**Kick-off: optical reading carriage for the 200 mm wafer sorter**

Our sorter customers need to know which cassette slots are filled and which wafer is in each, without lifting a wafer out. We need a carriage that travels along the cassette, senses each wafer and reads the identity mark near its rim. We will build 60 a year.

**What it fits**
- Cassette: 25 upright wafers, 200 x 0.725 mm, at 6.35 mm pitch, so the stroke is 152.4 mm. The mark is on the face, within 5 mm of the rim, turned towards the rods.
- Two 12 h6 rods, 100 mm apart, each held from above along its length by a straight 7 mm web. The second rod can be set on fitting.
- The rims stand 57 mm outboard of the nearer rod. The wafer centres lie 70.5 mm below the rods' plane.
- The drive bracket takes two M4 screws, 20 mm apart.
- Electrics: 12 V, 0.3 A at most, through two 2 x 5 headers (IEC 60603-13). The wiring follows the whole stroke.

**Targets**
- At most 1.5 kg, and 200 x 250 x 150 mm (height last) as packed.
- Nothing comes within 0.5 mm of a wafer. Whatever stands closest can be set 1.5 mm towards the wafers, and tilted. It survives an 80 N knock.
- On the machine, the line of sight adjusts by 8 degrees in all, with a finger push of 15 N or less, and the reading distance by 12 mm. Once locked, the reader holds 50 N sideways at its exposed end and 20 N along its line of sight.
- Cleanroom air, 15 to 35 °C, wiped with isopropanol.

**Money and making**
Works cost should stay under €1,500. Our own small machine shop makes it, and one fitter assembles it with hand tools. There is €5,000 for tooling in all, so no part may depend on an expensive tool.

The designer's answer:

**Seeing past the next wafer**

The mark is on the wafer's face, and the next wafer hides most of that face. The clear gap is 6.35 - 0.725 = 5.6 mm, so nothing useful fits between wafers and I have to look in from the rim. At an angle a to the wafer, the neighbour leaves 5.6/tan a of the face visible. The 5 mm band needs 48 degrees or less. A low angle squashes the characters: at 30 degrees they are half height. I take 43 degrees, which shows 6.0 mm and keeps 68% of the height.

A bought 21 x 70 mm bullet camera suits the cost aim better than a board camera with our own optics. With a 12 mm lens at about 75 mm, magnification is 12/(75 - 12) = 0.19, so a 4.8 mm sensor sees 25 mm. A 2.2 mm spacer ring brings the focus that close.

I could stand the camera upright and fold the view with a mirror. With the mirror 45 mm from the wafer, another 30 mm of path and the 70 mm barrel hang 100 mm below the line of sight. With the carriage above, that makes about 185 mm, over the 150 allowed. So the camera lies flat under the carriage, its front 74 mm from the wafer along the line of sight.

**Running on webbed rods**

The webs rule out closed bushes. I use open self-aligning ball bushes, 12 x 22 x 32. Two sit on one rod with their middles 122 mm apart and set the direction; one on the other rod stops roll. A fourth would add cost and fight the other three.

The carriage holds roughly 0.4 litre of material. In aluminium it would weigh about 0.65 kg more than in nylon and take the whole to 1.9 kg. I choose cast PA6, milled from stress-relieved plate. A mould would swallow the tooling allowance. Nylon grows as it takes up moisture, so the blank is conditioned to room air before the 22 H7 seats are reamed. Each bush lies between a shoulder and a screwed retainer, whose two pegs keep its opening upright.

**Aim that moves by finger and then stays**

A small pivot bolt with 16 mm washers would be cheap. But 500 N of clamp on two faces, at a friction of 0.2 and a radius of about 6 mm, gives 1.2 Nm, only 12 N at the camera's nose. I need a large friction radius.

So an acetal lever ring sits on the 15 mm plate, with a 53.8 mm journal in a 54 mm bore, and a PA6 boss lies underneath. Two M3 screws through cap and ring pull the boss up. The journal ends 0.5 mm short of the floor of the boss's recess, so the screws squeeze the plate and not the journal. At 250 N a screw the two faces hold 500 x 0.2 x (32.8 + 31.8 mm) = 6.5 Nm. With the camera fully forward the lever is 103 mm, so it holds 63 N.

The screws run into flanged brass inserts fitted from below, so tightening seats them. Three rubber balls, each squeezed by a quarter, give a drag while the swivel is slack. I estimate 0.6 Nm, about 11 N near the tip of the 60 mm lever. A 4 mm pin in a curved groove stops the swing at -6.5 and +3.5 degrees.

**Focus**

The camera sits in an acetal slide inside a milled PA6 housing. An M6 knob passes through a slot cover and the housing's slot into the slide, and clamps the wall from both sides. Fingers giving 20 N at each end of a 26 mm tommy pin make 0.52 Nm. That pulls with about 290 N and holds about 115 N at a friction of 0.2. A 24 mm tongue in a 40 mm slot allows 8 mm either way. The camera's set screw sits in a keel that shows through the housing cover, so a key reaches it to level the picture.

The knob pulls only 10 mm from the slide's rear end, and the camera's tip is 98 mm from it. Alone, the knob would let the slide rock within its 0.3 mm of play above 290 x 10/98 = 30 N away from the knob. So an M4 steadying screw in the housing's opposite wall, near the slide's front end, takes up that play. With the camera fully forward it stands 33 mm from the slide's rear end, and a 50 N push at the tip loads it with (50 x 98 - 290 x 10)/33 = 61 N. A key slackens it for each change of focus.

**Sensing a wafer without touching it**

A waisted aluminium guard reaches round the rim, with an infrared emitter in one horn and a receiver in the other, behind 1 mm pinholes. A centred wafer, 0.725 mm thick, covers 83% of the hole's area, so a threshold at half signal has margin. The rim stands at x = -42, counted from the carriage's edge. The beam's inner edge is at -43, and the horns' corners clear the wafer by 0.9 mm.

The guard hangs on a 9 mm cheek, set by two pull screws and three jack screws. The worst knock pulls the guard's foot forwards: 80 N on the lower end cap acts 83 mm below the pull screws, and the one jack that resists it sits only 4.8 mm above them. It takes 80 x 83/4.8 = 1,380 N on a tip 1.5 mm across, or 780 MPa. Nylon would yield, so both pull and push act on a 4 mm plate of 17-4PH. That yields at 725 MPa in condition H1150, which is too little, and at 1,170 MPa in H900. Guard, cheek and caps are milled 6061, anodised black.

**Light and current**

Two fields of nine LEDs stand above and below a 20 mm window that the camera looks through. They light the wafer from the camera's side, so polished silicon throws the light away and only the mark scatters it back. Eighteen LEDs fed singly at 14 mA would take 0.25 A, and the camera needs another 0.1 A. Strings of three bring the lamp down to 0.08 A. Shell and arm are black acetal, milled; a key and two screws locate the arm.

**The moving cable**

Two ten-way ribbons run on a 0.1 mm spring-steel strip. At a 20 mm bend radius it sees 193,000 x 0.1/40 = 480 MPa. A rolling loop needs half the stroke plus the half turn, 76 + 63 = 139 mm; about 200 mm of strip is free. A PA6 clamp and jaw hold it. Bushes, camera, connectors, inserts, leads and screws are bought.

**Order of assembly**

Bushes and retainers go in first, then the cable clamp, strip and junction board with its soldered ribbons. Ring, cap and boss follow, then the wired guard and cheek on the thrust plate, then the lamp. The fitter tries lamp and beam before closing the wiring cover. Housing, slide and camera, slot cover, knob, steadying screw and housing cover come last, followed by setting on a reference wafer.

**Check against the brief**

- Mass: met, 1.25 kg. Size as packed: met, 176 x 227 x 135 mm.
- Rods, webs, drive holes and headers: met. The rod seats are 100 mm apart, the 7 mm web passes the bushes' opening of 12 x sin 39° = 7.6 mm, the drive holes are 20 mm apart and the plugs are 2 x 5. A flared rod support would not fit.
- Stroke: met by the open bushes; the rods set its length. The cable is long enough, but its rolling life is to be tested.
- Mark within 5 mm: in view, 6.0 mm visible, and 5.3 mm at the steepest aim. Reading it is to be tested: seen aslant, the band spans 5 x cos 43° = 3.7 mm of depth, which must all be sharp at once.
- Slot sensing: to be tested. The rim has under 2 mm between uncovering part of the beam and touching a horn.
- 0.5 mm clearance: met only with the cheek drawn back, 0.9 mm. With the rims where the brief puts them, moving it more than 0.4 mm forward breaks the limit, so it is set to the real rims.
- Setting towards the wafers: met, 2 mm, with tilt on the jacks.
- 80 N knock: missed unless the thrust plate is hardened, with 780 MPa against 725 under the upper jack. The plate must be specified in condition H900, which the model doesn't do yet. Preload left on the lower jacks adds to the 780 MPa, so the pull screws' torque has to be worked out before the knock is tested.
- Aim: the swivel moves 10 degrees, but I estimate the middle of the picture clear of lamp and guard over only 5.5, and its edges over less. As usable view, the 8 degrees is missed. Before release, lamp and guard must be cut back, and the leads that run there moved, until the middle is clear over all 8; how far has to be worked out, with what it costs in light and in the guard's stiffness. The model does not have these changes yet.
- Finger push: to be tested, 11 N estimated.
- Locked aim, 50 N: to be tested in both directions, because the camera set screw's grip on the barrel counts too. By calculation the swivel holds 63 N, and the steadying screw takes the 61 N that would otherwise rock the slide. The swivel's clamp runs through plastic, which relaxes, so its two screws are nipped again a day after each setting.
- Reading distance: met, 16 mm. Hold along the line of sight: 115 N by calculation at the clamp; the set screw's grip on the barrel is to be tested.
- Current: met, 0.22 A.
- Isopropanol: met by nylon, acetal, PEEK and anodised aluminium.
- Cleanroom air: to be tested, for particles from the bushes and the moving cable.
- 15 to 35 °C: to be tested. Ten degrees moves the third seat about 0.08 mm across the rods, and it has no play. The second rod must be set to the carriage on fitting. The side load that later shifts put on the bush has to be worked out against its 650 N.
- Tooling: met, no moulds or press tools. Works cost: not costed, so the €1,500 isn't shown; bought parts, material and hours must be priced before release. The bought camera, three bushes and nylon plate serve it.
- Own shop, and one fitter with hand tools: not shown; a first carriage has to be made and fitted that way.
- Service: the junction board is changed together with its ribbons, because they are soldered in.

design.py (build123d, millimetres) builds the pieces and their assembly, and ends with product, the parts list, where each made piece names the folder of its shop programs. Its other words: bodies: what moves as one, the first standing still; joins: how the copies of a body hold; joints: a tree, each at 0 in the pose drawn; after: joints that move first; holds_by: the pair that keeps a setting, or hand, or load; flexible: thin and springy; stops: copies that meet at the end of a range; order: each copy with the way it comes from, and how far; show: about six seconds of the product at work; stands: false if it is held, hung or bolted down; mounted: what a wall, door or bench holds; comes_out: pulls right out; part_of: the larger machine; in_place: wound, tied or threaded where it sits; yearly: how many are made in a year; spec: the ratings, loads, sizes and flows of such a product; harnesses: wires and cables with their ends, holds and runs, cut to length. Part 1 of 2:

FILE: design.py
"""Optical reading carriage of a 200 mm wafer sorter. Heights count from the carriage's underside."""
from math import cos, degrees, radians, sin, tan

from build123d import *


# Carriage
LIFT = 76  # its underside over the lowest point of the lamp
WIDTH, LENGTH, PLATE, SHELF, DECK, PAD, TOP = 130, 196, 15, 12.5, 26, 35, 50
CORNER_R, BELLY_R, EDGE_R, INSIDE_R, LIP_R = 50, 10, 5, 4.2, 3
NOSE_X, STEP_Y, SLIT_X, SLIT, SLIT_END, FRONT_Y, SHELF_END, DECK_END = 62, 31, 85, 4.5, 52, 32, 55.5, 86
PAD_X, CLAMP_Y = (62, 93.5), (57, 84)
BLOCK, RETAINER, ROD_X, ROD_Z, ROD_SLOT = 30, 5, (15, 115), 37, 13
ROD, BUSH_D, BUSH_L, BUSH_OPEN = 12, 22, 32, 78  # ISO 10285 open ball bush on a 12 h6 rod
BUSH_TRACKS, BUSH_BALL = (20, 160, 235, 305), 2.4
BLOCKS = [(ROD_X[1], FRONT_Y + RETAINER, 58), (ROD_X[1], LENGTH - RETAINER, -44), (ROD_X[0], 111, -37)]  # rod, retainer face, length
RETAINER_SLOT, RETAINER_SCREWS = 8.5, [(-8, -15.5), (8, -15.5)]
PEGS = [(-5.3, 9), (5.3, 9)]
DRIVE_HOLES = [(36, 48), (56, 48)]  # M4, for the bracket of the sorter's drive

# Wiring
BOARD_AT, BOARD_SIZE, BOARD_T, BOARD_SCREWS = (51, 68), (62, 20), 1.6, [(-27, 0), (27, 0)]
BOARD_SEAT, BOARD_ROOM, POCKET_R, CHANNEL = 15, 19, 3.2, 6
CHANNEL_DEPTH, LAMP_CHANNEL = 5.8, [(14, 38.5), (14, 50)]
CLIP_BAY = [(11, 46.5), (32, 46.5), (32, 70), (11, 70)]  # for the leads of lamp and fork
SWIVEL_BAY = [(74, 64), (88, 64), (97, 70), (97, 77), (107, 94), (110, 108), (106.5, 138), (99.5, 138), (99.5, 118), (90, 86), (85, 78.5), (74, 78.5)]  # the camera's leads bow in it
HEADERS = {"lamp": (-13, 5), "fork": (-1, 5), "camera": (10, 5)}  # Molex PicoBlade 53047 under the junction board
P_BORE, P_BAND, P_WIDTH, P_REACH = 1.6, 0.8, 6, 5  # P-clip; its reach is from the screw to the leads
P_AXIS = P_BORE / 2 + P_BAND
BAY_CLIPS, FOCUS_CLIP = {(14.5, 63): -90, (27, 54): 90, (90.5, 70.5): 50}, (21, -12)  # screw: heading of the leads; lamp, fork, swivel
GRIP_D, GRIP_BORE, GRIP_L, GRIP_SEAT = 7, 1.6, 4, 6.9  # slit rubber bush; its seat closes the 2 bore onto the leads
RIBBON_SLOT, RIBBON_SLOT_AT = (9, 20), (70, 68.5)  # lets the plugs through
COVER_T, COVER_SCREWS = 3, [(14, 80), (45, 53), (64, 38), (94, 62)]
COVER_OUTLINE = [(10, 48, 3), (59, 48, 3.5), (59, 33, 3), (99, 33, 3), (99, 75, 3), (55, 89, 3), (10, 89, 3)]

# Swivel: u runs back along the camera, w across it toward the knob
SWIVEL, AIM = (70, 131), 43
SWING = (-6.5, 3.5)  # about the middle of the camera's free view between lamp and guard
JOURNAL, JOURNAL_PLAY, REGISTER = 54, 0.2, 5
DRAW, SWIVEL_SCREW, INSERT = 0.5, 35, (4, 6)  # the journal ends short, so the swivel screws clamp the carriage between ring and boss
INSERT_FLANGE, FLANGE_ROOM = (6.4, 0.8), 7  # the inserts go in from below, so the screws draw their flanges against the boss
RING_R, RING_T, RING_FLAT, LEVER_D, LEVER_END, LEVER_FLARE, LEVER_TIP = 38.5, 10, 37, 9, 60, 5, 4
CAP_D, CAP_T, CAP_SEAT, INDEX_R, INDEX_HOLES, INDEX_START = 56, 3.5, 4, 21.5, 20, 137
BOSS_R, BOSS_T, LOBE, LOBE_R, LOCK_ANGLE, LOCK_Z = 36.5, 13, (6.5, -48), 18, 97, -2.9
BRAKES = [(25.5, 18.5), (-25.5, 18.5), (10, -55)]
BRAKE_SCREW, BALL = 10, 4  # each screw squeezes a rubber ball by a quarter: a drag while the swivel is slack
STOP_R, STOP_ANGLE, STOP_D, STOP_L, STOP_OUT, STOP_GROOVE = 32, 205, 4, 14, 4, 4.6
SOCKET_AT, SOCKET, SOCKET_MOUTH, SOCKET_HOLE = (25, -21.5), (7, 4, 9.5), (5.2, 3.3, 3), 9  # Molex PicoBlade 51047, three way, for the camera
BOSS_GRIP = -4.5  # the middle of the lead grip, just above the socket
HOUSING_SCREWS = [(u, w) for u in (-14, 14) for w in (-5, -19)]

# Camera housing
HOUSING_U, HOUSING_W, HOUSING_R, SEAM = (-73, 51), 44, 6, -46.5
WALL, ROOF = 7, 5
CAMERA_W, CAMERA_Z, CAMERA_D, CAMERA_L, CAMERA_TIP = -15, -34.7, 21, 70, -95  # 21 mm bullet camera
SIDE = CAMERA_W + HOUSING_W / 2
LID_T, LID_LIP, COVE_X, COVE_R = 9, 1.5, 24, 10
LID_SCREWS = [(u, CAMERA_W + side * (HOUSING_W - WALL) / 2) for u in (-36, 40) for side in (-1, 1)]
SLIDE_U, SLIDE_PLAY, FOCUS, TONGUE = (-50, 3), 0.15, 8, (24, 10)
STEADY = (-38, SIDE - HOUSING_W + WALL + 2 * SLIDE_PLAY - 8, -30)  # outer end of the 8 long set screw that takes up the slide's play, opposite the knob
WORKING_DISTANCE = 75
SLIDE_CABLE_W, SLIDE_CABLE_D, CAMERA_PLAY, CABLE_ROOM = -21.8, GRIP_SEAT, 0.2, (18, 12)  # the camera's cable leaves the middle of its back
KEEL_U, KEEL_D, KEEL_H, KEEL_PLAY = -37, 10, 7, 1  # holds the camera's set screw in a slot of the cover, where a key reaches it
SOCKET_SEAT = SOCKET[2] - ROOF  # its mouth is level with the ceiling, so the slide passes under it
KNOB_U, KNOB_D, KNOB_L, KNOB_R = -7, 14, 11, 2
STEM_L, STEM_THREAD, STEM_NUT = 25, 19, 14
TOMMY_AT, TOMMY_D, TOMMY_L, TOMMY_R, TOMMY_TIGHT, TOMMY_LEAN = 6, 4, 26, 1.5, 0.05, 21
STRAP_U, STRAP_H, STRAP_T = (-59, 22), 22, 6
PIT_W, PIT_D = -31.5, 1.5  # small blind hole and groove beside the camera

# Cheek and wafer guard
OPTIC_Z, CHEEK_T, CHEEK_R, JACK_GAP, GUARD_SEAM = -33.5, 9, 1.5, 0.5, -31
CHEEK_TOP, CHEEK_END, CHEEK_CORNER, SHOULDER = 15.7, 40, 3.5, 8
CHEEK_SCREWS, CHEEK_SLOT, JACKS = [(8, 8.2), (33, 8.2)], 2, [(9.5, 2.5), (20, 13), (37, 2.7)]
THRUST, THRUST_T = (4, 39.7, 0.3, 15.3), 4  # steel that takes both the pull of the cheek screws and the push of the jacks
THRUST_SCREWS = [(15.5, 8.2), (25.5, 8.2)]
REBATE = CHEEK_T + JACK_GAP + THRUST_T
GUARD_NOSE, GUARD_HALF, GUARD_R, HOLLOW_R, WAIST = -46, 36.7, 4, 46, -34
GUARD_SCREWS, END_CAP_T, END_CAP_R, END_CAP_SCREW = (-21, 21), 4.8, 2, -39
GUARD_SEAT = -24.5
PINHOLE_X, PINHOLE = -43.5, 1  # a beam crosses the hollow from horn to horn, and each wafer's rim cuts it
SENSOR_D, SENSOR_L, SENSOR_PITCH, SENSOR_SEAT, CAP_WALL, CAP_ROOM = 3, 4.5, 2, (3.1, 5.5), 1, 3
GUARD_GROOVE, GUARD_GROOVE_Y, GUARD_DABS = 1.5, 7.25, 30  # takes the emitter's leads up the guard's back, glued in near each end
FORK_LEAD_Y, FORK_LEAD_D, FORK_GROOVE, FORK_BORE = 6, 3, 2.5, (4, 47)  # hole and groove in the cheek; the carriage's bore and its end
SLEEVE_D, SLEEVE_BORE, SLEEVE_SEAT = 3, 2, 2.85  # lines the thrust plate's hole for the four 0.7 leads
FORK_FLOOR = FORK_LEAD_Y - FORK_LEAD_D / 2
FORK_LEADS = [(0.7, OPTIC_Z + GUARD_HALF + CAP_ROOM / 2), (3.2, 7.2), (3.2, 10.2), (5.7, 12.7), (12, 12.7), (20, 3.7)]  # round the screws and jacks

# Lamp
LAMP_FRONT, LAMP_SPLIT, LAMP_NOSE, LAMP_FACE, LAMP_FLANGE, LAMP_SIDE = -38, -21.5, 12, 27, 43.5, 47.5
LAMP_TOP, LAMP_BROW, LAMP_R, LED_ANGLE, WINDOW, WINDOW_R, WINDOW_FLOOR = 12, 8, 2, 40, 20, 2.7, 42
LAMP_BACK = [(-18.2, LAMP_NOSE), (-15.3, 30), (-19.5, LAMP_SIDE)]
LAMP_HEEL = [(-15, -58), (-20, -LIFT)]
BEAM_END, BEAM_Y, BEAM_T, BEAM_R, BEAM_ROOT = 57, 34, 13.3, 8, -8
BEAM_SCREWS, BEAM_WIRE = [(27, 41), (50, 41)], (*LAMP_CHANNEL[0], -5)
KEY_W, KEY_H, KEY_PLAY, KEYWAY = 8, 2, 0.05, 2.3  # locates the arm in the carriage
LAMP_SCREWS = [(-33, OPTIC_Z + 1 + 24 * (k - 1.5)) for k in range(4)]
LED_FIRST = 13.3  # leaves a wall between the boards and the window
LED_COLUMN, LED_ACROSS, LED_PITCH, LED_HOLE = 11.2, 3.8, 4.6, 4  # for clear 3 mm LEDs, 120 degrees wide
LEDS = [(LED_COLUMN + side * LED_ACROSS, LED_FIRST + row * LED_PITCH) for row in range(6) for side in ((0,) if row % 2 else (-1, 1))]
LED_DEPTH, LED_BOARD_T, LED_BOARD = 5, 0.8, (0.7, 17.8, 11.4, 39)  # across from, to; along from, to
LED_SCREWS, LED_PILOT = [(3.3, LED_FIRST + row * LED_PITCH) for row in (1, 5)], (1.3, 3.7)
LED_LEADS = (3.3, LED_FIRST + 3 * LED_PITCH)
TAIL_RELIEF, TAIL_RELIEFS = (4, 1), [(19.5, OPTIC_Z + side * along) for _, along in LEDS[1::3] for side in (-1, 1)]  # in the arm, behind the outer LEDs
LINK_X, LINK_Z, LINK_W, LINK_DEPTH, LINK_TAPE = -27, (-10, OPTIC_Z - LED_LEADS[1]), 4, 3, -45  # wire groove to the lower board
LINK_MOUTH, LINK_MOUTH_DEPTH = [(LINK_X, -18), (LINK_X, LINK_Z[0]), (LAMP_SPLIT - 2, BEAM_WIRE[2]), (LAMP_SPLIT, BEAM_WIRE[2])], 7  # leads it into the arm's bore

# Cable
RIBBON_PITCH, RIBBON_WAYS, RIBBON_T, RIBBON_Z, RIBBON_DOWN = 1.27, 10, 0.95, 46.3, 69.5
LIVE_WAYS = [{1: "VIN", 3: "LOWER", 4: "UPPER", 6: "WAFER", 7: "GND"}, {8: "GND", 9: "VIDEO", 10: "GND"}]  # from the marked edge on top; no way is live in both, so swapped plugs do no harm
RIBBON_NETS = [[live.get(k + 1, f"SPARE_{layer + 1}_{k + 1}") for k in range(RIBBON_WAYS)] for layer, live in enumerate(LIVE_WAYS)]
RIBBON_RISE, RIBBON_STEP = 41, 3  # its length from the board to the jaw; between the points that it is dressed along
RIBBON_W = RIBBON_PITCH * RIBBON_WAYS
STRIP_X, STRIP_W, STRIP_T, STRIP_WRAP, COIL_Y = 71.4, 13, 0.1, 130, -7  # flat when free, sprung into the coil at 470 MPa
RIBBON_ROWS = [STRIP_X - RIBBON_T + side * RIBBON_PITCH for side in (1, -1)]  # of solder holes in the junction board
STRIP_TAB, STRIP_R, STRIP_PEG, PEG_HOLE, PEG_END = 10, 4, 3, 3.2, 4  # a peg holds each end: the jaw's and the sorter's
COIL = [(0, 22.7, 180), (12, 20.5, 180), (4, 19.3, 180), (1, 18.1, 180), (0, 16.9, 180), (0, 15.7, 180)]  # run, radius, turn; wound level and evenly
TAILS = [[(0, 14.5, 240), (0, 4.5, 120), (8, 0, 0)], [(0, 14.5, 20), (0, 8, 70), (6.5, 0, 0)]]
PLUG, PLUG_COVER = (6.1, 10.4, 17.3), 2.5  # IEC 60603-13 socket, 10 way
FOOT_END, FOOT_T, UPRIGHT, CLAMP_TOP, CLAMP_R, JAW_X = 99.5, 4, 5, 58.5, 1.5, 64
FOOT_SCREWS, JAW_SCREWS = [(82, 63), (82, 78)], [(60, 37.6), (60, 55.3), (80.5, 55.3)]
SQUEEZE, JAW_PEG, JAW_PEG_L = 0.25, (CLAMP_Y[1] - PEG_END, RIBBON_Z), 2  # the jaw squeezes the ribbons by so much when it seats
JAW_COLLAR = 5  # round the peg; it holds the strip down behind the ribbons
CLAMP_FACE, JAW_FLOOR = STRIP_X + STRIP_T, STRIP_X - 2 * RIBBON_T + SQUEEZE
CLIP_L, CLIP_SLOT, CLIP_WALL = 5, (2 * RIBBON_T + STRIP_T - 0.1, 14), 1.3
CLIP_PLACES = 0.02, 0.49, 0.91  # shares of the strip's free length
TIE_LOOP, TIE_W, TIE_T, TIE_Y = STRIP_W, 2.5, 1, 1

HEAD = {2: 3.8, 3: 5.6, 4: 7.5}  # DIN 963 countersunk heads
SOCKET_HEAD = {3: 6, 4: 8}  # DIN 7991 countersunk heads
CLEAR = {2: 2.4, 2.5: 2.9, 3: 3.4, 4: 4.5, 6: 6.6}
PITCH = {2: 0.4, 2.5: 0.45, 3: 0.5, 4: 0.7, 5: 0.8, 6: 1}
UP = (Align.CENTER, Align.CENTER, Align.MIN)
DOWN = (Align.CENTER, Align.CENTER, Align.MAX)
CUT = Mode.SUBTRACT


def polar(radius, angle):
    return radius * cos(radians(angle)), radius * sin(radians(angle))


def shape(*corners):
    """A face from corners (x, y) or (x, y, radius)."""
    with BuildSketch(mode=Mode.PRIVATE) as face:
        Polygon(*[c[:2] for c in corners], align=None)
        for x, y, radius in (c for c in corners if len(c) == 3):
            fillet(face.vertices().sort_by_distance((x, y, 0))[0], radius)
    return face.sketch


def panel(x0, x1, y0, y1, radius=0):
    return shape(*[(x, y, radius) if radius else (x, y) for x, y in ((x0, y0), (x1, y0), (x1, y1), (x0, y1))])


def groove(points, width):
    with BuildSketch(mode=Mode.PRIVATE) as face:
        for a, b in zip(points, points[1:]):
            SlotCenterPoint((Vector(a) + Vector(b)) / 2, b, width)
    return face.sketch


def prism(face, start, end, plane=Plane.XY, rounded=0, ends=(-1,)):
    """A face drawn on a plane and extruded between two offsets; the edges of the named ends may be rounded."""
    with BuildPart(mode=Mode.PRIVATE) as solid:
        with BuildSketch(plane.offset(start)):
            add(face)
        extrude(amount=end - start)
        if rounded:
            fillet([e for end in ends for e in solid.faces().sort_by(Axis((0, 0, 0), plane.z_dir))[end].edges()], rounded)
    return solid.part


def holes(places, way, d, depth, sink=0, pointed=False):
    """Cuts holes from the places along a direction, countersunk at 90 degrees to the diameter sink; a pointed one ends in the drill's cone."""
    with Locations(*[Plane(place, z_dir=way) for place in places]):
        Cylinder(d / 2, depth, align=UP, mode=CUT)
        if sink:
            Cone(sink / 2, d / 2, (sink - d) / 2, align=UP, mode=CUT)
        if pointed:
            with Locations((0, 0, depth)):
                Cone(d / 2, 0, 0.3 * d, align=UP, mode=CUT)


def on_z(points, z):
    return [(x, y, z) for x, y in points]


def on_y(points, y):
    return [(x, y, z) for x, z in points]


def on_x(points, x):
    return [(x, y, z) for y, z in points]


X, Y, Z = Vector(1, 0, 0), Vector(0, 1, 0), Vector(0, 0, 1)
FRONT = Plane.XZ  # offsets run toward -y
LED_PLANE = Plane((LAMP_FRONT, LAMP_FACE, OPTIC_Z), (*polar(1, LED_ANGLE - 90), 0), (*polar(-1, LED_ANGLE), 0))
TURNED = Location((*SWIVEL, 0), (0, 0, AIM))
INDEX = [polar(INDEX_R, INDEX_START + 360 * k / INDEX_HOLES) for k in range(INDEX_HOLES)]
SWIVEL_SCREWS = INDEX[::INDEX_HOLES // 2]
BOSS_SCREWS = [polar(INDEX_R, INDEX_START - AIM + half) for half in (0, 180)]
CHEEK_GROOVE = [*FORK_LEADS[:-1], (FORK_LEADS[-1][0] + CHEEK_SLOT, FORK_LEADS[-1][1])]
FLANGE_SEAT = BOSS_T - REGISTER - INSERT[1]
KEEL_TRAVEL = [(KEEL_U + end * FOCUS, CAMERA_W) for end in (-1, 1)]
BOARD_HOLES = [(BOARD_AT[0] + x, BOARD_AT[1] + y) for x, y in BOARD_SCREWS]


def retainer_screws(x, y):
    return [(x + across, y, ROD_Z + up) for across, up in RETAINER_SCREWS]


def carriage_outline():
    return shape((0, 0, LIP_R), (NOSE_X, 0), (NOSE_X, STEP_Y, INSIDE_R), (SLIT_X, STEP_Y), (SLIT_X, SLIT_END, SLIT / 2 - 0.1), (SLIT_X + SLIT, SLIT_END, SLIT / 2 - 0.1),
                 (SLIT_X + SLIT, FRONT_Y), (WIDTH, FRONT_Y), (WIDTH, LENGTH), (0, LENGTH, CORNER_R))


def belly_outline():
    """The line that the underside's rounding follows; it runs out behind the large corner."""
    start = LENGTH - CORNER_R + CORNER_R * tan(radians(30))
    return shape((0, -2 * BELLY_R), (WIDTH, -2 * BELLY_R), (WIDTH, start + WIDTH * tan(radians(30))), (0, start, CORNER_R))


def bay(corners):
    return shape(*[(*corner, POCKET_R) for corner in corners])


def make_carriage():
    inner, single_end = WIDTH - BLOCK, BLOCKS[2][1] + BLOCKS[2][2]
    with BuildPart() as carriage:
        add(prism(carriage_outline(), 0, DECK))
        fillet([e for e in carriage.edges().group_by(Axis.Z)[-1] if NOSE_X <= e.center().X < SLIT_X and e.center().Y <= STEP_Y], EDGE_R)
        add(prism(belly_outline(), 0, DECK, rounded=BELLY_R, ends=(0,)), mode=Mode.INTERSECT)
        add(prism(panel(0, BLOCK, DECK_END, LENGTH) + panel(inner, WIDTH, 0, LENGTH) + panel(BLOCK, inner, DECK_END, 2 * LENGTH, INSIDE_R), PLATE, DECK), mode=CUT)
        add(prism(panel(SLIT_X, inner, 0, SHELF_END, INSIDE_R), SHELF, DECK), mode=CUT)
        add(prism(panel(*PAD_X, *CLAMP_Y, LIP_R), DECK, PAD))
        for x, face, length in BLOCKS:
            with BuildPart() as block:
                with Locations((x, face + length / 2, PLATE)):
                    Box(BLOCK, abs(length), TOP - PLATE, align=UP)
                fillet(block.edges().group_by(Axis.Z)[-1].sort_by_distance((x, face, TOP))[1:], EDGE_R)
        with BuildSketch(Plane.YZ):  # cove in front of the single block
            add(panel(single_end - EDGE_R, single_end, DECK, DECK + EDGE_R))
            with Locations((single_end - EDGE_R, DECK + EDGE_R)):
                Circle(EDGE_R, mode=CUT)
        extrude(amount=BLOCK)
        for x, face, length in BLOCKS:  # rod channel with rounded lips, bush seat, retainer screws
            way, half = Y * (length / abs(length)), ROD_SLOT / 2
            channel = shape((x - half, ROD_Z - half, ROD / 2), (x + half, ROD_Z - half, ROD / 2), (x + half, TOP, LIP_R), (x + BLOCK / 2, TOP),
                            (x + BLOCK / 2, TOP + 1), (x - BLOCK / 2, TOP + 1), (x - BLOCK / 2, TOP), (x - half, TOP, LIP_R))
            add(prism(channel, -face, -face - length - way.Y * EDGE_R, FRONT), mode=CUT)
            holes([(x, face, ROD_Z)], way, BUSH_D, BUSH_L)
            holes(retainer_screws(x, face), way, 4, 13)
        holes(on_z(DRIVE_HOLES, DECK), -Z, 4, 10)
        holes([(*SWIVEL, 0)], Z, JOURNAL, PLATE)
        holes([(*SWIVEL, PLATE)], Z, 2 * RING_R + 3, TOP)
        with BuildSketch(TURNED):  # stop groove
            play = degrees((STOP_GROOVE - STOP_D) / 2 / STOP_R)
            SlotArc(Edge.make_circle(STOP_R, start_angle=STOP_ANGLE + SWING[0] + play, end_angle=STOP_ANGLE + SWING[1] - play), STOP_GROOVE)
        extrude(amount=STOP_OUT + 1, mode=CUT)
        add(prism(shape((-5, -5), (CHEEK_END + 0.5, -5), (CHEEK_END + 0.5, CHEEK_TOP + 0.5, CHEEK_CORNER), (-5, CHEEK_TOP + 0.5)), -REBATE, 0, FRONT), mode=CUT)
        holes(on_y(CHEEK_SCREWS, REBATE), Y, CLEAR[4], 8)
        holes(on_y(THRUST_SCREWS, REBATE), Y, 4, 17.5)
        holes(on_y(FORK_LEADS[-1:], REBATE), Y, FORK_BORE[0], FORK_BORE[1] - REBATE)
        with BuildSketch():  # board pocket and wire channels
            with Locations(BOARD_AT):
                RectangleRounded(BOARD_SIZE[0] + 1, BOARD_SIZE[1] + 1, POCKET_R)
        extrude(amount=BOARD_SEAT, mode=CUT)
        with BuildSketch():
            with Locations(BOARD_AT):
                RectangleRounded(BOARD_SIZE[0] - 15, BOARD_SIZE[1] + 1, POCKET_R)
        extrude(amount=BOARD_ROOM, mode=CUT)
        for way in groove(LAMP_CHANNEL, CHANNEL), bay(CLIP_BAY), bay(SWIVEL_BAY):
            add(prism(way, 0, CHANNEL_DEPTH), mode=CUT)
        holes(on_z(BAY_CLIPS, CHANNEL_DEPTH), Z, 3, 6)
        with BuildSketch(Plane.XY.offset(PAD)):
            with Locations(RIBBON_SLOT_AT):
                RectangleRounded(*RIBBON_SLOT, POCKET_R)
        extrude(amount=BOARD_ROOM - 0.5 - PAD, mode=CUT)
        add(prism(groove(BEAM_SCREWS, KEY_W), 0, KEYWAY), mode=CUT)
        holes(on_z(BOARD_HOLES, BOARD_SEAT), Z, 3, 8)
        holes(on_z(COVER_SCREWS, 0), Z, 3, 8.5)
        holes(on_z(BEAM_SCREWS, KEYWAY), Z, 4, 15)
        holes(on_z(FOOT_SCREWS, PAD), -Z, 3, 8)
    return carriage.part


def retainer_outline(foot=PLATE - ROD_Z):
    half, slot, top = BLOCK / 2, RETAINER_SLOT / 2, TOP - ROD_Z
    with BuildSketch() as face:
        add(shape((-half, foot), (half, foot), (half, top, EDGE_R), (slot, top, LIP_R), (slot, 0), (-slot, 0), (-slot, top, LIP_R), (-half, top, EDGE_R)))
        Circle(ROD_SLOT / 2, mode=CUT)
    return face.sketch


def make_retainer():
    with BuildPart() as retainer:
        add(prism(retainer_outline(), 0, RETAINER))
        fillet([e for e in retainer.faces().sort_by(Axis.Z)[-1].edges() if e.center().Y > PLATE - ROD_Z + 1], 1.5)
        with Locations(*PEGS):  # they keep the bush's opening upright
            Cylinder(1, 1.5, align=DOWN)
        holes(on_z(RETAINER_SCREWS, RETAINER), -Z, CLEAR[4], RETAINER, HEAD[4])
    return retainer.part


def make_wiring_cover():
    with BuildPart() as cover:
        add(prism(shape(*COVER_OUTLINE), -COVER_T, 0, rounded=1, ends=(0,)))
        holes(on_z(COVER_SCREWS, 0), -Z, CLEAR[3], COVER_T)
    return cover.part


def make_lever_ring():
    with BuildPart() as ring:
        Cylinder(RING_R, RING_T, align=UP)
        fillet(ring.edges().sort_by(Axis.Z)[-1], 1.5)
        split(bisect_by=FRONT.offset(-RING_FLAT))
        with BuildPart():
            with BuildSketch(Plane.XY.offset(RING_T / 2)):
                r, foot = LEVER_D / 2, LEVER_D / 2 + LEVER_FLARE + 0.1
                add(shape((0, RING_FLAT - 1), (foot, RING_FLAT - 1), (foot, RING_FLAT), (r, RING_FLAT, LEVER_FLARE), (r, LEVER_END, LEVER_TIP), (0, LEVER_END)))
            revolve(axis=Axis((0, 0, RING_T / 2), Y))
            Box(2 * RING_R, 2 * LEVER_END, RING_T, align=UP, mode=Mode.INTERSECT)
        Cylinder((JOURNAL - JOURNAL_PLAY) / 2, PLATE + REGISTER - DRAW, align=DOWN)
        holes([(0, 0, RING_T)], -Z, CAP_D + 0.4, CAP_SEAT)
        holes(on_z(INDEX, RING_T), -Z, CLEAR[3], RING_T + PLATE + REGISTER)
    return ring.part


def make_swivel_cap():
    with BuildPart() as cap:
        Cylinder(CAP_D / 2, CAP_T, align=UP)
        chamfer(cap.edges().sort_by(Axis.Z)[-1], 1)
        holes(on_z(INDEX, CAP_T), -Z, CLEAR[3], CAP_T)
        holes(on_z(SWIVEL_SCREWS, CAP_T), -Z, CLEAR[3], CAP_T, SOCKET_HEAD[3])
    return cap.part


def make_swivel_boss():
    lobe = Vector(LOBE)
    spread = Vector(BOSS_R - LOBE_R, (lobe.length ** 2 - (BOSS_R - LOBE_R) ** 2) ** 0.5).get_angle(X)
    flanks = [lobe.normalized().rotate(Axis.Z, side * spread) for side in (-1, 1)]
    with BuildPart() as boss:
        with BuildSketch(Plane.XY.offset(-BOSS_T)):
            Circle(BOSS_R)
            with Locations(lobe):
                Circle(LOBE_R)
            Polygon(flanks[0] * BOSS_R, lobe + flanks[0] * LOBE_R, lobe + flanks[1] * LOBE_R, flanks[1] * BOSS_R, align=None)
        extrude(amount=BOSS_T)
        holes([(0, 0, 0)], -Z, JOURNAL, REGISTER)
        holes([(*SOCKET_AT, 0)], -Z, GRIP_SEAT, BOSS_T - SOCKET_SEAT)
        with BuildSketch(Plane.XY.offset(-BOSS_T)):
            with Locations(SOCKET_AT):
                SlotCenterToCenter(SOCKET[0], SOCKET[1] + 0.1)
        extrude(amount=SOCKET_SEAT, mode=CUT)
        holes(on_z(HOUSING_SCREWS, 0), -Z, 3, BOSS_T)
        holes(on_z(BOSS_SCREWS, 0), -Z, INSERT[0], BOSS_T)
        holes(on_z(BOSS_SCREWS, -BOSS_T), Z, FLANGE_ROOM, FLANGE_SEAT)
        holes(on_z(BRAKES, 0), -Z, 5 - PITCH[5], BOSS_T)
        holes(on_z(BRAKES, -BOSS_T), Z, 5, BRAKE_SCREW + 1.2)
        holes([(*polar(STOP_R, STOP_ANGLE), 0)], -Z, STOP_D - 0.05, STOP_L - STOP_OUT)  # blind: the carriage shuts the pin in
        holes([(*polar(BOSS_R, LOCK_ANGLE), LOCK_Z)], (*polar(-1, LOCK_ANGLE), 0), 2.5, BOSS_R - JOURNAL / 2 + 1)
    return boss.part


def housing_outline(wall=0):
    return panel(HOUSING_U[0] + wall, HOUSING_U[1] - wall, SIDE - HOUSING_W + wall, SIDE - wall, HOUSING_R)


def make_camera_housing():
    with BuildPart() as housing:
        add(prism(housing_outline(), SEAM, -BOSS_T, rounded=1))
        add(prism(housing_outline(WALL), SEAM, -BOSS_T - ROOF), mode=CUT)
        holes([(HOUSING_U[0], CAMERA_W, CAMERA_Z)], X, CAMERA_D + 0.7, WALL + HOUSING_R)
        holes([(HOUSING_U[0], PIT_W, CAMERA_Z)], X, PIT_D, 4)
        add(prism(groove([(CAMERA_W, CAMERA_Z), (PIT_W, CAMERA_Z)], 1), HOUSING_U[0], HOUSING_U[0] + 0.5, Plane.YZ), mode=CUT)
        with BuildSketch(FRONT.offset(-SIDE)):
            with Locations((KNOB_U, CAMERA_Z)):
                SlotOverall(TONGUE[0] + 2 * FOCUS, TONGUE[1])
        extrude(amount=WALL, mode=CUT)
        holes(on_z(HOUSING_SCREWS, -BOSS_T - ROOF), Z, CLEAR[3], ROOF, SOCKET_HEAD[3])
        holes([(*SOCKET_AT, -BOSS_T)], -Z, SOCKET_HOLE, ROOF)
        holes([(*FOCUS_CLIP, -BOSS_T)], -Z, 3, ROOF)
        holes([STEADY], Y, 4, 8)
        holes(on_z(LID_SCREWS, SEAM), Z, 3, 9.5)
    return housing.part


def make_housing_cover():
    with BuildPart() as cover:
        add(prism(housing_outline(), SEAM - LID_T, SEAM, rounded=1, ends=(0,)))
        cove = shape((-WIDTH, SEAM - LID_LIP), (COVE_X + COVE_R, SEAM - LID_LIP, COVE_R), (COVE_X + COVE_R, -LIFT), (-WIDTH, -LIFT))
        add(prism(cove, -LENGTH, 0, FRONT).moved(TURNED.inverse()), mode=CUT)  # runs along the carriage's travel
        holes(on_z(LID_SCREWS, SEAM - LID_T), Z, CLEAR[3], LID_T, HEAD[3])
        add(prism(groove(KEEL_TRAVEL, KEEL_D + KEEL_PLAY), SEAM - LID_T, SEAM), mode=CUT)
    return cover.part


def make_camera_slide():
    top, inside = -BOSS_T - ROOF - SLIDE_PLAY, SIDE - WALL
    with BuildPart() as slide:
        add(prism(panel(*SLIDE_U, SIDE - HOUSING_W + WALL + 2 * SLIDE_PLAY, inside, 2), SEAM + SLIDE_PLAY, top))
        with Locations((KEEL_U, CAMERA_W, SEAM + SLIDE_PLAY)):
            Cylinder(KEEL_D / 2, KEEL_H, align=DOWN)
        holes([(SLIDE_U[0], CAMERA_W, CAMERA_Z)], X, CAMERA_D + CAMERA_PLAY, CAMERA_TIP + CAMERA_L - SLIDE_U[0])
        holes([(CAMERA_TIP + CAMERA_L, CAMERA_W, CAMERA_Z)], X, *CABLE_ROOM)
        holes([(SLIDE_U[0], SLIDE_CABLE_W, CAMERA_Z)], X, SLIDE_CABLE_D, SLIDE_U[1] - SLIDE_U[0])
        holes([(KEEL_U, CAMERA_W, CAMERA_Z)], -Z, 4, CAMERA_D)
        holes([(KNOB_U, inside, CAMERA_Z)], -Y, 6, STEM_NUT)
    return slide.part


def make_slot_cover():
    with BuildPart() as cover:
        with BuildSketch():
            with Locations((sum(STRAP_U) / 2 - KNOB_U, 0)):
                SlotOverall(STRAP_U[1] - STRAP_U[0], STRAP_H)
        extrude(amount=STRAP_T)
        fillet(cover.faces().sort_by(Axis.Z)[-1].edges(), 2)
        with BuildSketch():  # tongue
            SlotOverall(TONGUE[0], TONGUE[1] - 0.3)
        extrude(amount=-3)
        holes([(0, 0, STRAP_T)], -Z, CLEAR[6], STRAP_T + 3)
    return cover.part


def make_clamp_knob():
    with BuildPart() as knob:
        Cylinder(KNOB_D / 2, KNOB_L, align=UP)
        fillet(knob.edges().sort_by(Axis.Z)[-1], KNOB_R)
        Cylinder(3, STEM_L, align=DOWN)  # M6
        chamfer(knob.edges().sort_by(Axis.Z)[0], 0.7)
        holes([(0, -KNOB_D, TOMMY_AT)], Y, TOMMY_D - TOMMY_TIGHT, 2 * KNOB_D)
    return knob.part


def make_tommy_pin():
    with BuildPart() as pin:
        Cylinder(TOMMY_D / 2, TOMMY_L)
        fillet(pin.edges().filter_by(GeomType.CIRCLE), TOMMY_R)  # knurled inside the knob
    return pin.part


def cheek_outline():
    """Drawn on past the seam, where the edges stay square."""
    past = GUARD_SEAM - 5
    return shape((past, -LIFT), (-23.5, -LIFT, 5), (-7.5, -11.5, 48), (CHEEK_END, 0.3, CHEEK_R + 0.5), (CHEEK_END, CHEEK_TOP, CHEEK_CORNER),
                 (0.5, CHEEK_TOP, CHEEK_R + 0.1), (-0.5, SHOULDER, 6), (past, SHOULDER))


def make_cheek():
    with BuildPart() as cheek:
        add(prism(cheek_outline(), -CHEEK_T, 0, FRONT, CHEEK_R, (0, -1)))
        split(bisect_by=Plane.YZ.offset(GUARD_SEAM))
        for x, z in CHEEK_SCREWS:
            add(prism(groove([(x, z), (x + CHEEK_SLOT, z)], CLEAR[4]), -CHEEK_T, 0, FRONT), mode=CUT)
            with BuildSketch(FRONT):
                add(groove([(x, z), (x + CHEEK_SLOT, z)], SOCKET_HEAD[4]))
            extrude(amount=-2, taper=45, mode=CUT)
        holes(on_y(JACKS, 0), Y, 2.5, CHEEK_T)
        seats = [(GUARD_SEAT, CHEEK_T / 2, OPTIC_Z + z) for z in GUARD_SCREWS]
        holes(seats, -X, CLEAR[2.5], GUARD_SEAT - GUARD_SEAM)
        holes(seats, X, 5, CHEEK_END)
        holes([(GUARD_SEAM, FORK_LEAD_Y, FORK_LEADS[0][1])], X, FORK_LEAD_D, FORK_LEADS[0][0] - GUARD_SEAM, FORK_LEAD_D + 1, pointed=True)
        add(prism(groove(CHEEK_GROOVE, FORK_GROOVE), -CHEEK_T, -FORK_FLOOR, FRONT), mode=CUT)
    return cheek.part


def make_thrust_plate():
    with BuildPart() as plate:
        add(prism(panel(*THRUST, LIP_R), 0, THRUST_T))
        holes(on_z(CHEEK_SCREWS, 0), Z, 4, THRUST_T)
        holes(on_z(THRUST_SCREWS, THRUST_T), -Z, CLEAR[4], THRUST_T, SOCKET_HEAD[4])
        holes(on_z(FORK_LEADS[-1:], 0), Z, SLEEVE_SEAT, THRUST_T)
    return plate.part


def nose_outline(wall=0):
    """Guard and end caps from above, drawn on past the seam."""
    nose, past, radius = GUARD_NOSE + wall, GUARD_SEAM + 5, GUARD_R - wall
    return shape((nose, wall, radius), (past, wall), (past, CHEEK_T - wall), (nose, CHEEK_T - wall, radius))


def make_wafer_guard():
    with BuildPart() as guard:
        with BuildSketch(FRONT):
            Rectangle(6 * HOLLOW_R, 3 * HOLLOW_R)
            with Locations((WAIST - HOLLOW_R, 0)):
                Circle(HOLLOW_R, mode=CUT)
        extrude(amount=-CHEEK_T)
        fillet(guard.edges().filter_by(GeomType.CIRCLE), CHEEK_R)
        add(prism(nose_outline(), -GUARD_HALF, GUARD_HALF), mode=Mode.INTERSECT)
        split(bisect_by=Plane.YZ.offset(GUARD_SEAM), keep=Keep.BOTTOM)
        holes([(GUARD_SEAM, CHEEK_T / 2, z) for z in GUARD_SCREWS], -X, 2.5, 4.5)
        for end in -1, 1:
            holes([(END_CAP_SCREW, CHEEK_T / 2, end * GUARD_HALF)], Z * -end, 3, 7)
            holes([(END_CAP_SCREW, CHEEK_T / 2, end * GUARD_HALF)], Z * -end, 3 - PITCH[3], 8.5)
            holes([(PINHOLE_X, CHEEK_T / 2, end * GUARD_HALF)], Z * -end, *SENSOR_SEAT, pointed=True)
            holes([(PINHOLE_X, CHEEK_T / 2, end * GUARD_HALF)], Z * -end, PINHOLE, GUARD_HALF)
        with Locations((GUARD_SEAM, GUARD_GROOVE_Y)):
            Box(2 * GUARD_GROOVE, GUARD_GROOVE, 2 * GUARD_HALF, mode=CUT)
    return guard.part


def make_end_cap():
    with BuildPart() as cap:
        add(prism(nose_outline(), 0, END_CAP_T, rounded=END_CAP_R))
        split(bisect_by=Plane.YZ.offset(GUARD_SEAM), keep=Keep.BOTTOM)
        add(prism(nose_outline(CAP_WALL), 0, CAP_ROOM), mode=CUT)  # room for the sensor's leads
        holes([(END_CAP_SCREW, CHEEK_T / 2, END_CAP_T)], -Z, CLEAR[3], END_CAP_T, HEAD[3])
    return cap.part


def lamp_profile():
    """Lamp and arm from the side: sloping brow, heel and the beam under the carriage."""
    return shape((LAMP_FRONT, -LIFT, LAMP_R), LAMP_HEEL[1], LAMP_HEEL[0], (BEAM_END, LAMP_HEEL[0][1]), (BEAM_END, 0), (-0.5, 0), (-0.5, LAMP_TOP),
                 (LAMP_SPLIT, LAMP_TOP), (LAMP_FRONT, LAMP_BROW, LAMP_R))


def behind_lamp():
    """The free room behind the lamp, from above."""
    nose, ridge, side = map(Vector, LAMP_BACK)
    front, rear = nose + (nose - ridge), side + (side - ridge)
    return shape((front.X, front.Y), (2 * BEAM_END, front.Y), (2 * BEAM_END, rear.Y), (rear.X, rear.Y), (ridge.X, ridge.Y, BEAM_R))


def make_lamp_arm():
    with BuildPart() as arm:
        add(prism(shape((LAMP_FRONT, LAMP_NOSE), LAMP_BACK[0], (BEAM_ROOT, BEAM_Y, BEAM_R + 0.5), (BEAM_END, BEAM_Y, 1), (BEAM_END, LAMP_SIDE, 1), (LAMP_FRONT, LAMP_SIDE, LAMP_R)), -LIFT, LAMP_TOP))
        add(prism(behind_lamp(), -2 * LIFT, -BEAM_T, rounded=BEAM_R), mode=CUT)
        add(prism(lamp_profile(), -LAMP_SIDE, 0, FRONT), mode=Mode.INTERSECT)
        add(prism(panel(LAMP_FRONT, LAMP_SPLIT, 0, LAMP_FLANGE), -LIFT, LAMP_TOP), mode=CUT)
        add(prism(panel(LAMP_FRONT, 0, 0, WINDOW_FLOOR), OPTIC_Z - WINDOW / 2, OPTIC_Z + WINDOW / 2), mode=CUT)
        holes(on_y(LAMP_SCREWS, LAMP_SIDE), -Y, CLEAR[3], LAMP_SIDE - LAMP_FLANGE, HEAD[3])
        holes(on_x(TAIL_RELIEFS, LAMP_SPLIT), X, *TAIL_RELIEF)
        add(prism(groove(BEAM_SCREWS, KEY_W - KEY_PLAY), 0, KEY_H))
        holes(on_z(BEAM_SCREWS, KEY_H), -Z, CLEAR[4], KEY_H + BEAM_T)
        holes(on_z(BEAM_SCREWS, -BEAM_T), Z, 8, 4.3)
        holes([(LAMP_SPLIT, *BEAM_WIRE[1:])], X, 4, BEAM_WIRE[0] - LAMP_SPLIT)
        holes([(*LAMP_CHANNEL[0], 0)], -Z, 5, 7)
    return arm.part


def led_places(points, side, depth):
    return [LED_PLANE.from_local_coords((across, side * along, -depth)) for across, along in points]


def make_lamp_shell():
    nose = LAMP_FRONT + (LAMP_FACE - LAMP_NOSE) * tan(radians(LED_ANGLE))
    a0, a1, b0, b1 = LED_BOARD
    with BuildPart() as shell:
        add(prism(shape((LAMP_FRONT, LAMP_FACE), (nose, LAMP_NOSE), (LAMP_SPLIT, LAMP_NOSE), (LAMP_SPLIT, LAMP_FLANGE), (LAMP_FRONT, LAMP_FLANGE)), -LIFT, LAMP_TOP))
        add(prism(lamp_profile(), -LAMP_SIDE, 0, FRONT), mode=Mode.INTERSECT)
        add(prism(panel(0, 30, -WINDOW / 2, WINDOW / 2, WINDOW_R), -30, 1, LED_PLANE), mode=CUT)
        for side in -1, 1:
            add(prism(panel(a0 - 0.2, a1 + 0.2, side * (b0 - 0.2), side * (b1 + 0.2), LAMP_R + 0.2), -30, -LED_DEPTH, LED_PLANE), mode=CUT)
            holes(led_places(LEDS, side, LED_DEPTH), LED_PLANE.z_dir, LED_HOLE, LED_DEPTH + 1)
            holes(led_places(LED_SCREWS, side, LED_DEPTH), LED_PLANE.z_dir, *LED_PILOT)
            holes(led_places([LED_LEADS], side, LED_DEPTH), LED_PLANE.z_dir, 5, 2)
        holes(on_y(LAMP_SCREWS, LAMP_FLANGE), -Y, 3, 7)
        add(prism(groove([(LINK_X, z) for z in LINK_Z], LINK_W), -LAMP_FLANGE, LINK_DEPTH - LAMP_FLANGE, FRONT), mode=CUT)
        add(prism(groove(LINK_MOUTH, LINK_W), -LAMP_FLANGE, LINK_MOUTH_DEPTH - LAMP_FLANGE, FRONT), mode=CUT)
        holes([(LINK_X, LAMP_FLANGE, LINK_Z[1])], -Y, LINK_W, 12)
    return shell.part


def make_led_board(side=1):
    a0, a1, b0, b1 = LED_BOARD
    with BuildPart() as board:
        add(prism(panel(a0, a1, side * b0, side * b1, LAMP_R), 0, LED_BOARD_T))
        holes([(a, side * b, 0) for a, b in LED_SCREWS], Z, 2, LED_BOARD_T)
    return board.part


def make_junction_board():
    with BuildPart() as board:
        with BuildSketch():
            RectangleRounded(*BOARD_SIZE, 3)
        extrude(amount=BOARD_T)
        holes(on_z(BOARD_SCREWS, 0), Z, 3.2, BOARD_T)
    return board.part


def make_cable_clamp():
    back = CLAMP_FACE + UPRIGHT
    with BuildPart() as clamp:
        add(prism(shape((CLAMP_FACE, PAD), (FOOT_END, PAD), (FOOT_END, PAD + FOOT_T), (back, PAD + FOOT_T), (back, CLAMP_TOP, CLAMP_R), (CLAMP_FACE, CLAMP_TOP)), -CLAMP_Y[1], -CLAMP_Y[0], FRONT))
        add(prism(clamp_outline(), CLAMP_FACE, FOOT_END, Plane.YZ), mode=Mode.INTERSECT)
        holes(on_z(FOOT_SCREWS, PAD + FOOT_T), -Z, CLEAR[3], FOOT_T, HEAD[3])
        holes(on_x(JAW_SCREWS, CLAMP_FACE), X, 2, 6)
        holes(on_x([JAW_PEG], CLAMP_FACE), X, PEG_HOLE, JAW_PEG_L + 0.5)
    return clamp.part


def clamp_outline():
    return shape((CLAMP_Y[0], PAD), (CLAMP_Y[1], PAD), (CLAMP_Y[1], CLAMP_TOP, 3), (CLAMP_Y[0], CLAMP_TOP, 3))


def make_clamp_jaw():
    """Its groove squeezes ribbons and strip, their fold is shut in behind it, and a peg holds the strip. The inner face is."""
    half = STRIP_W / 2 + 0.2
    with BuildPart() as jaw:
        add(prism(clamp_outline(), JAW_X, CLAMP_FACE, Plane.YZ))
        add(prism(panel(*CLAMP_Y, RIBBON_Z - half, RIBBON_Z + half), JAW_FLOOR, CLAMP_FACE, Plane.YZ), mode=CUT)
        add(prism(panel(RIBBON_DOWN - half, RIBBON_DOWN + half, 0, 2 * TOP), JAW_FLOOR - 2 * RIBBON_T, CLAMP_FACE, Plane.YZ), mode=CUT)  # room for the fold
        with Locations(Plane((JAW_FLOOR, *JAW_PEG), z_dir=X)):
            Cylinder(JAW_COLLAR / 2, STRIP_X - JAW_FLOOR, align=UP)
            Cylinder(STRIP_PEG / 2, CLAMP_FACE + JAW_PEG_L - JAW_FLOOR, align=UP)
        holes(on_x(JAW_SCREWS, JAW_X), X, CLEAR[2], CLAMP_FACE - JAW_X, HEAD[2])
    return jaw.part

def coil_path(inset, start, turns):
    """From the clamp forward and round to the right, inset from the strip's inner face."""
    at, heading = Vector(STRIP_X - inset, COIL_Y), -Y
    edges = [Edge.make_line((at.X, start), at)]
    for run, radius, angle in turns:
        if run:
            edges.append(Edge.make_line(at, at + heading * run))
        if angle:
            edges.append(JernArc(edges[-1] @ 1, heading, radius - inset, -angle, mode=Mode.PRIVATE).edge())
        at, heading = edges[-1] @ 1, edges[-1] % 1
    return Wire(edges)


STRIP_TURNS = [COIL[0], (*COIL[1][:2], STRIP_WRAP), (STRIP_TAB, 0, 0)]


def make_backing_strip():
    path = coil_path(-STRIP_T / 2, CLAMP_Y[1], STRIP_TURNS)
    with BuildPart() as strip:
        with BuildSketch(Plane(path @ 0, X, -Y)):
            Rectangle(STRIP_T, STRIP_W)
        sweep(path=path)
        fillet([e for e in strip.edges() if e.length < 2 * STRIP_T and min((e.center() - path @ end).length for end in (0, 1)) < STRIP_W / 2 + STRIP_T], STRIP_R)
        for at in PEG_END / path.length, 1 - PEG_END / path.length:
            with Locations(Plane(path @ at, z_dir=Z.cross(path % at))):
                Cylinder(PEG_HOLE / 2, 1, mode=CUT)
    return strip.part


def ribbon_path(layer):
    return coil_path((layer + 0.5) * RIBBON_T, RIBBON_DOWN - RIBBON_W / 2, COIL + TAILS[layer])


def stack_path():
    """The middle of strip and ribbons."""
    return coil_path(RIBBON_T - STRIP_T / 2, CLAMP_Y[0], STRIP_TURNS)


def make_plug():
    """The ribbon ends at the origin, running along x."""
    thick, high, wide = PLUG
    with BuildPart() as plug:
        with Locations((-thick / 2, PLUG_COVER - high / 2, 0)):
            Box(*PLUG)
        chamfer(plug.edges().filter_by(Axis.Y), 0.4)
        Box(2 * thick, RIBBON_T, RIBBON_W, mode=CUT)
        with Locations((-thick / 2, 0, wide / 2), (-thick / 2, 0, -wide / 2)):  # catches of the cover
            Box(2, 3, 1.6, mode=CUT)
        with Locations(Plane((-thick / 2, PLUG_COVER - high, 0), X, Y)):
            with GridLocations(2.54, 2.54, 2, 5):
                Box(1, 1, 6, align=UP, mode=CUT)
    return plug.part


def make_cable_clip():
    with BuildPart() as clip:
        with BuildSketch():
            RectangleRounded(CLIP_SLOT[0] + 2 * CLIP_WALL, CLIP_SLOT[1] + 2 * CLIP_WALL, 1.5)
            RectangleRounded(*CLIP_SLOT, 0.85, mode=CUT)
        extrude(amount=CLIP_L / 2, both=True)
    return clip.part


def make_cable_tie():
    with BuildPart() as tie:
        with BuildSketch(FRONT):
            RectangleRounded(TIE_LOOP + 2 * TIE_T, TIE_LOOP + 2 * TIE_T, TIE_T + 0.5)
            Rectangle(TIE_LOOP, TIE_LOOP, mode=CUT)
        extrude(amount=TIE_W / 2, both=True)
        with Locations((1.5 - TIE_LOOP / 2, 0, TIE_LOOP / 2)):
            Box(5, 4.7, 3.6, align=UP)
            Box(TIE_T, TIE_W, 5.5, align=UP)
    return tie.part


def make_ball_bush():
    with BuildPart() as bush:
        Cylinder(BUSH_D / 2, BUSH_L, align=UP)
        chamfer(bush.edges().filter_by(GeomType.CIRCLE), 0.4)
        Cylinder(ROD / 2, BUSH_L, align=UP, mode=CUT)
        add(prism(shape((0, 0), polar(BUSH_D, 90 - BUSH_OPEN / 2), polar(BUSH_D, 90 + BUSH_OPEN / 2)), 0, BUSH_L), mode=CUT)
        for angle in BUSH_TRACKS:
            with Locations(Location((*polar(ROD / 2, angle), BUSH_L / 2), angle)):
                Box(0.8, BUSH_BALL, 10 * BUSH_BALL, mode=CUT)
                with Locations(*[(BUSH_BALL / 2, 0, BUSH_BALL * (k - 4.5)) for k in range(10)]):
                    Sphere(BUSH_BALL / 2 - 0.01)
    return bush.part


def make_camera():
    with BuildPart() as camera:
        Cylinder(CAMERA_D / 2, CAMERA_L, align=UP)
        chamfer(camera.edges().filter_by(GeomType.CIRCLE), 0.4)
        holes([(0, 0, 0)], Z, CAMERA_D - 3, 1)
        holes([(0, 0, 1)], Z, CAMERA_D - 2, 2)
    return camera.part


def make_camera_glass():
    with BuildPart() as glass:
        Cylinder(CAMERA_D / 2 - 1, 2, align=UP)
    return glass.part


def make_screw(kind, d, length):
    """The origin is the face that bears on the work, or the top of a countersunk or set screw."""
    with BuildPart() as screw:
        Cylinder(d / 2, length, align=DOWN)
        chamfer(screw.edges().sort_by(Axis.Z)[0], 0.12 * d)
        across, top = {"ISO4762": (1.5 * d + 1 - 0.25 * (d < 3), d), "low head": (1.5 * d + 1.5, 1 + d / 10), "thread-forming": (2 * d, 0.8 * d)}.get(kind, (0, 0))
        if top:
            Cylinder(across / 2, top, align=UP)
            fillet(screw.edges().sort_by(Axis.Z)[-1], top / 4)
        elif kind != "ISO4026":
            head = (HEAD if kind == "DIN963" else SOCKET_HEAD)[d]
            Cone(d / 2, head / 2, (head - d) / 2, align=DOWN)
        with BuildSketch(Plane.XY.offset(top)):
            if kind in ("DIN963", "low head"):
                Rectangle(3 * d, d / 4)
            elif kind == "thread-forming":
                Rectangle(d, d / 4)
                Rectangle(d / 4, d)
            else:
                RegularPolygon(d * {"ISO4762": 0.39, "DIN7991": 0.32, "ISO4026": 0.25}[kind], 6, major_radius=False)
        extrude(amount=-{"DIN963": d / 4, "low head": top / 2}.get(kind, 0.45 * d), mode=CUT)
    return screw.part


def make_ball():  # drawn round, as before it is squeezed
    with BuildPart() as ball:
        Sphere(BALL / 2)
    return ball.part


def make_lead_sleeve():
    with BuildPart() as sleeve:
        Cylinder(SLEEVE_D / 2, THRUST_T, align=UP)
        Cylinder(SLEEVE_BORE / 2, THRUST_T, align=UP, mode=CUT)
    return sleeve.part


def make_camera_socket():
    with BuildPart() as socket:
        Box(*SOCKET, align=UP)
        Box(*SOCKET_MOUTH, align=UP, mode=CUT)
    return socket.part


def make_lead_grip():
    with BuildPart() as grip:
        Cylinder(GRIP_D / 2, GRIP_L)
        Cylinder(GRIP_BORE / 2, GRIP_L, mode=CUT)
    return grip.part


def make_lead_clip():
    """A P-clip with its screw at the origin; the leads run along x."""
    with BuildPart() as clip:
        with BuildSketch(Plane.YZ):
            add(panel(-P_WIDTH / 2, P_REACH, -2 * P_BAND, 0))
            with Locations((P_REACH, -P_AXIS)):
                Circle(P_AXIS)
                Circle(P_BORE / 2, mode=CUT)
        extrude(amount=P_WIDTH / 2, both=True)
        fillet(clip.edges().filter_by(Axis.Z).group_by(Axis.Y)[0], P_WIDTH / 2 - 0.5)
        holes([(0, 0, 0)], -Z, 3.2, 2 * P_BAND)
    return clip.part


def make_sensor():
    """Emitter or receiver; the lens looks along z."""
    with BuildPart() as sensor:
        Cylinder(SENSOR_D / 2, SENSOR_L, align=UP)
        fillet(sensor.edges().sort_by(Axis.Z)[-1], SENSOR_D / 2 - 0.1)
    return sensor.part


def make_insert():
    with BuildPart() as insert:
        Cylinder(INSERT[0] / 2, INSERT[1], align=DOWN)
        with Locations((0, 0, -INSERT[1])):
            Cylinder(INSERT_FLANGE[0] / 2, INSERT_FLANGE[1], align=DOWN)
        holes([(0, 0, 0)], -Z, 3, INSERT[1] + INSERT_FLANGE[1])
    return insert.part


def make_stop_pin():
    with BuildPart() as pin:
        Cylinder(STOP_D / 2, STOP_L, align=UP)
        chamfer(pin.edges().filter_by(GeomType.CIRCLE), 0.4)
    return pin.part


SCREWS = {  # standard, diameter, length, material
    "Retainer screw": ("DIN963", 4, 16, "nylon"), "Short nylon screw": ("DIN963", 3, 10, "nylon"), "Housing cover screw": ("DIN963", 3, 16, "nylon"),
    "Jaw screw": ("DIN963", 2, 12, "nylon"), "Junction board screw": ("low head", 3, 8, "nylon"), "Wiring cover screw": ("low head", 3, 10, "nylon"),
    "Brake screw": ("low head", 5, BRAKE_SCREW, "nylon"), "Lead clip screw": ("low head", 3, 6, "nylon"),
    "Cheek screw": ("DIN7991", 4, 20, "stainless steel"), "Swivel screw": ("DIN7991", 3, SWIVEL_SCREW, "stainless steel"), "Housing screw": ("DIN7991", 3, 12, "stainless steel"),
    "Arm screw": ("ISO4762", 4, 25, "stainless steel"), "Guard screw": ("ISO4762", 2.5, 10, "stainless steel"), "LED board screw": ("thread-forming", 1.6, 4, "stainless steel"),
    "Set screw": ("ISO4026", 2.5, 8, "blackened steel"), "Camera set screw": ("ISO4026", 4, 8, "stainless steel"),
}

BASE = Location((0, 0, LIFT))
HEAD_FRAME = BASE * TURNED
LED_FRAME = BASE * Location(LED_PLANE.offset(-LED_DEPTH - LED_BOARD_T))
KNOB_FRAME = HEAD_FRAME * Location(Plane((KNOB_U, SIDE + STRAP_T, CAMERA_Z), X, Y)) * Rot(0, 0, TOMMY_LEAN)
CAMERA_FRAME = HEAD_FRAME * Location(Plane((CAMERA_TIP, CAMERA_W, CAMERA_Z), Y, X))
BOARD_FRAME = BASE * Location((*BOARD_AT, BOARD_SEAT - BOARD_T))
COIL_FRAME = BASE * Location((0, 0, RIBBON_Z))
SOCKET_FRAME = HEAD_FRAME * Location((*SOCKET_AT, -BOSS_T - ROOF))
CLIP_FRAMES = [*[BASE * Location((*place, CHANNEL_DEPTH), angle) for place, angle in BAY_CLIPS.items()], HEAD_FRAME * Location((*FOCUS_CLIP, -BOSS_T - ROOF))]
GRIP_FRAMES = [HEAD_FRAME * Location((*SOCKET_AT, BOSS_GRIP)), HEAD_FRAME * Location((SLIDE_U[1] - GRIP_L / 2, SLIDE_CABLE_W, CAMERA_Z), (0, 90, 0))]
CAP_TOP, SENSOR_BACK = PLATE + RING_T - CAP_SEAT + CAP_T, GUARD_HALF - SENSOR_SEAT[1] + SENSOR_L

if __name__ == "__main__":
    screw = {name: make_screw(*row[:3]) for name, row in SCREWS.items()}

    def screws(name, places, way, frame=BASE):
        return [frame * Location(Plane(place, z_dir=-Vector(way))) * Rot(0, 0, 25) * screw[name] for place in places]

    def across(x, face, way):
        return BASE * Location(Plane((x, face, ROD_Z), X * -way, Y * way))

    def along(path, at):
        return COIL_FRAME * Location(Plane(path @ at, path % at, Z))

    seats = [(x, face, 1 if length > 0 else -1) for x, face, length in BLOCKS]
    bush, retainer, end_cap, clip, tie, plug, ball = make_ball_bush(), make_retainer(), make_end_cap(), make_cable_clip(), make_cable_tie(), make_plug(), make_ball()
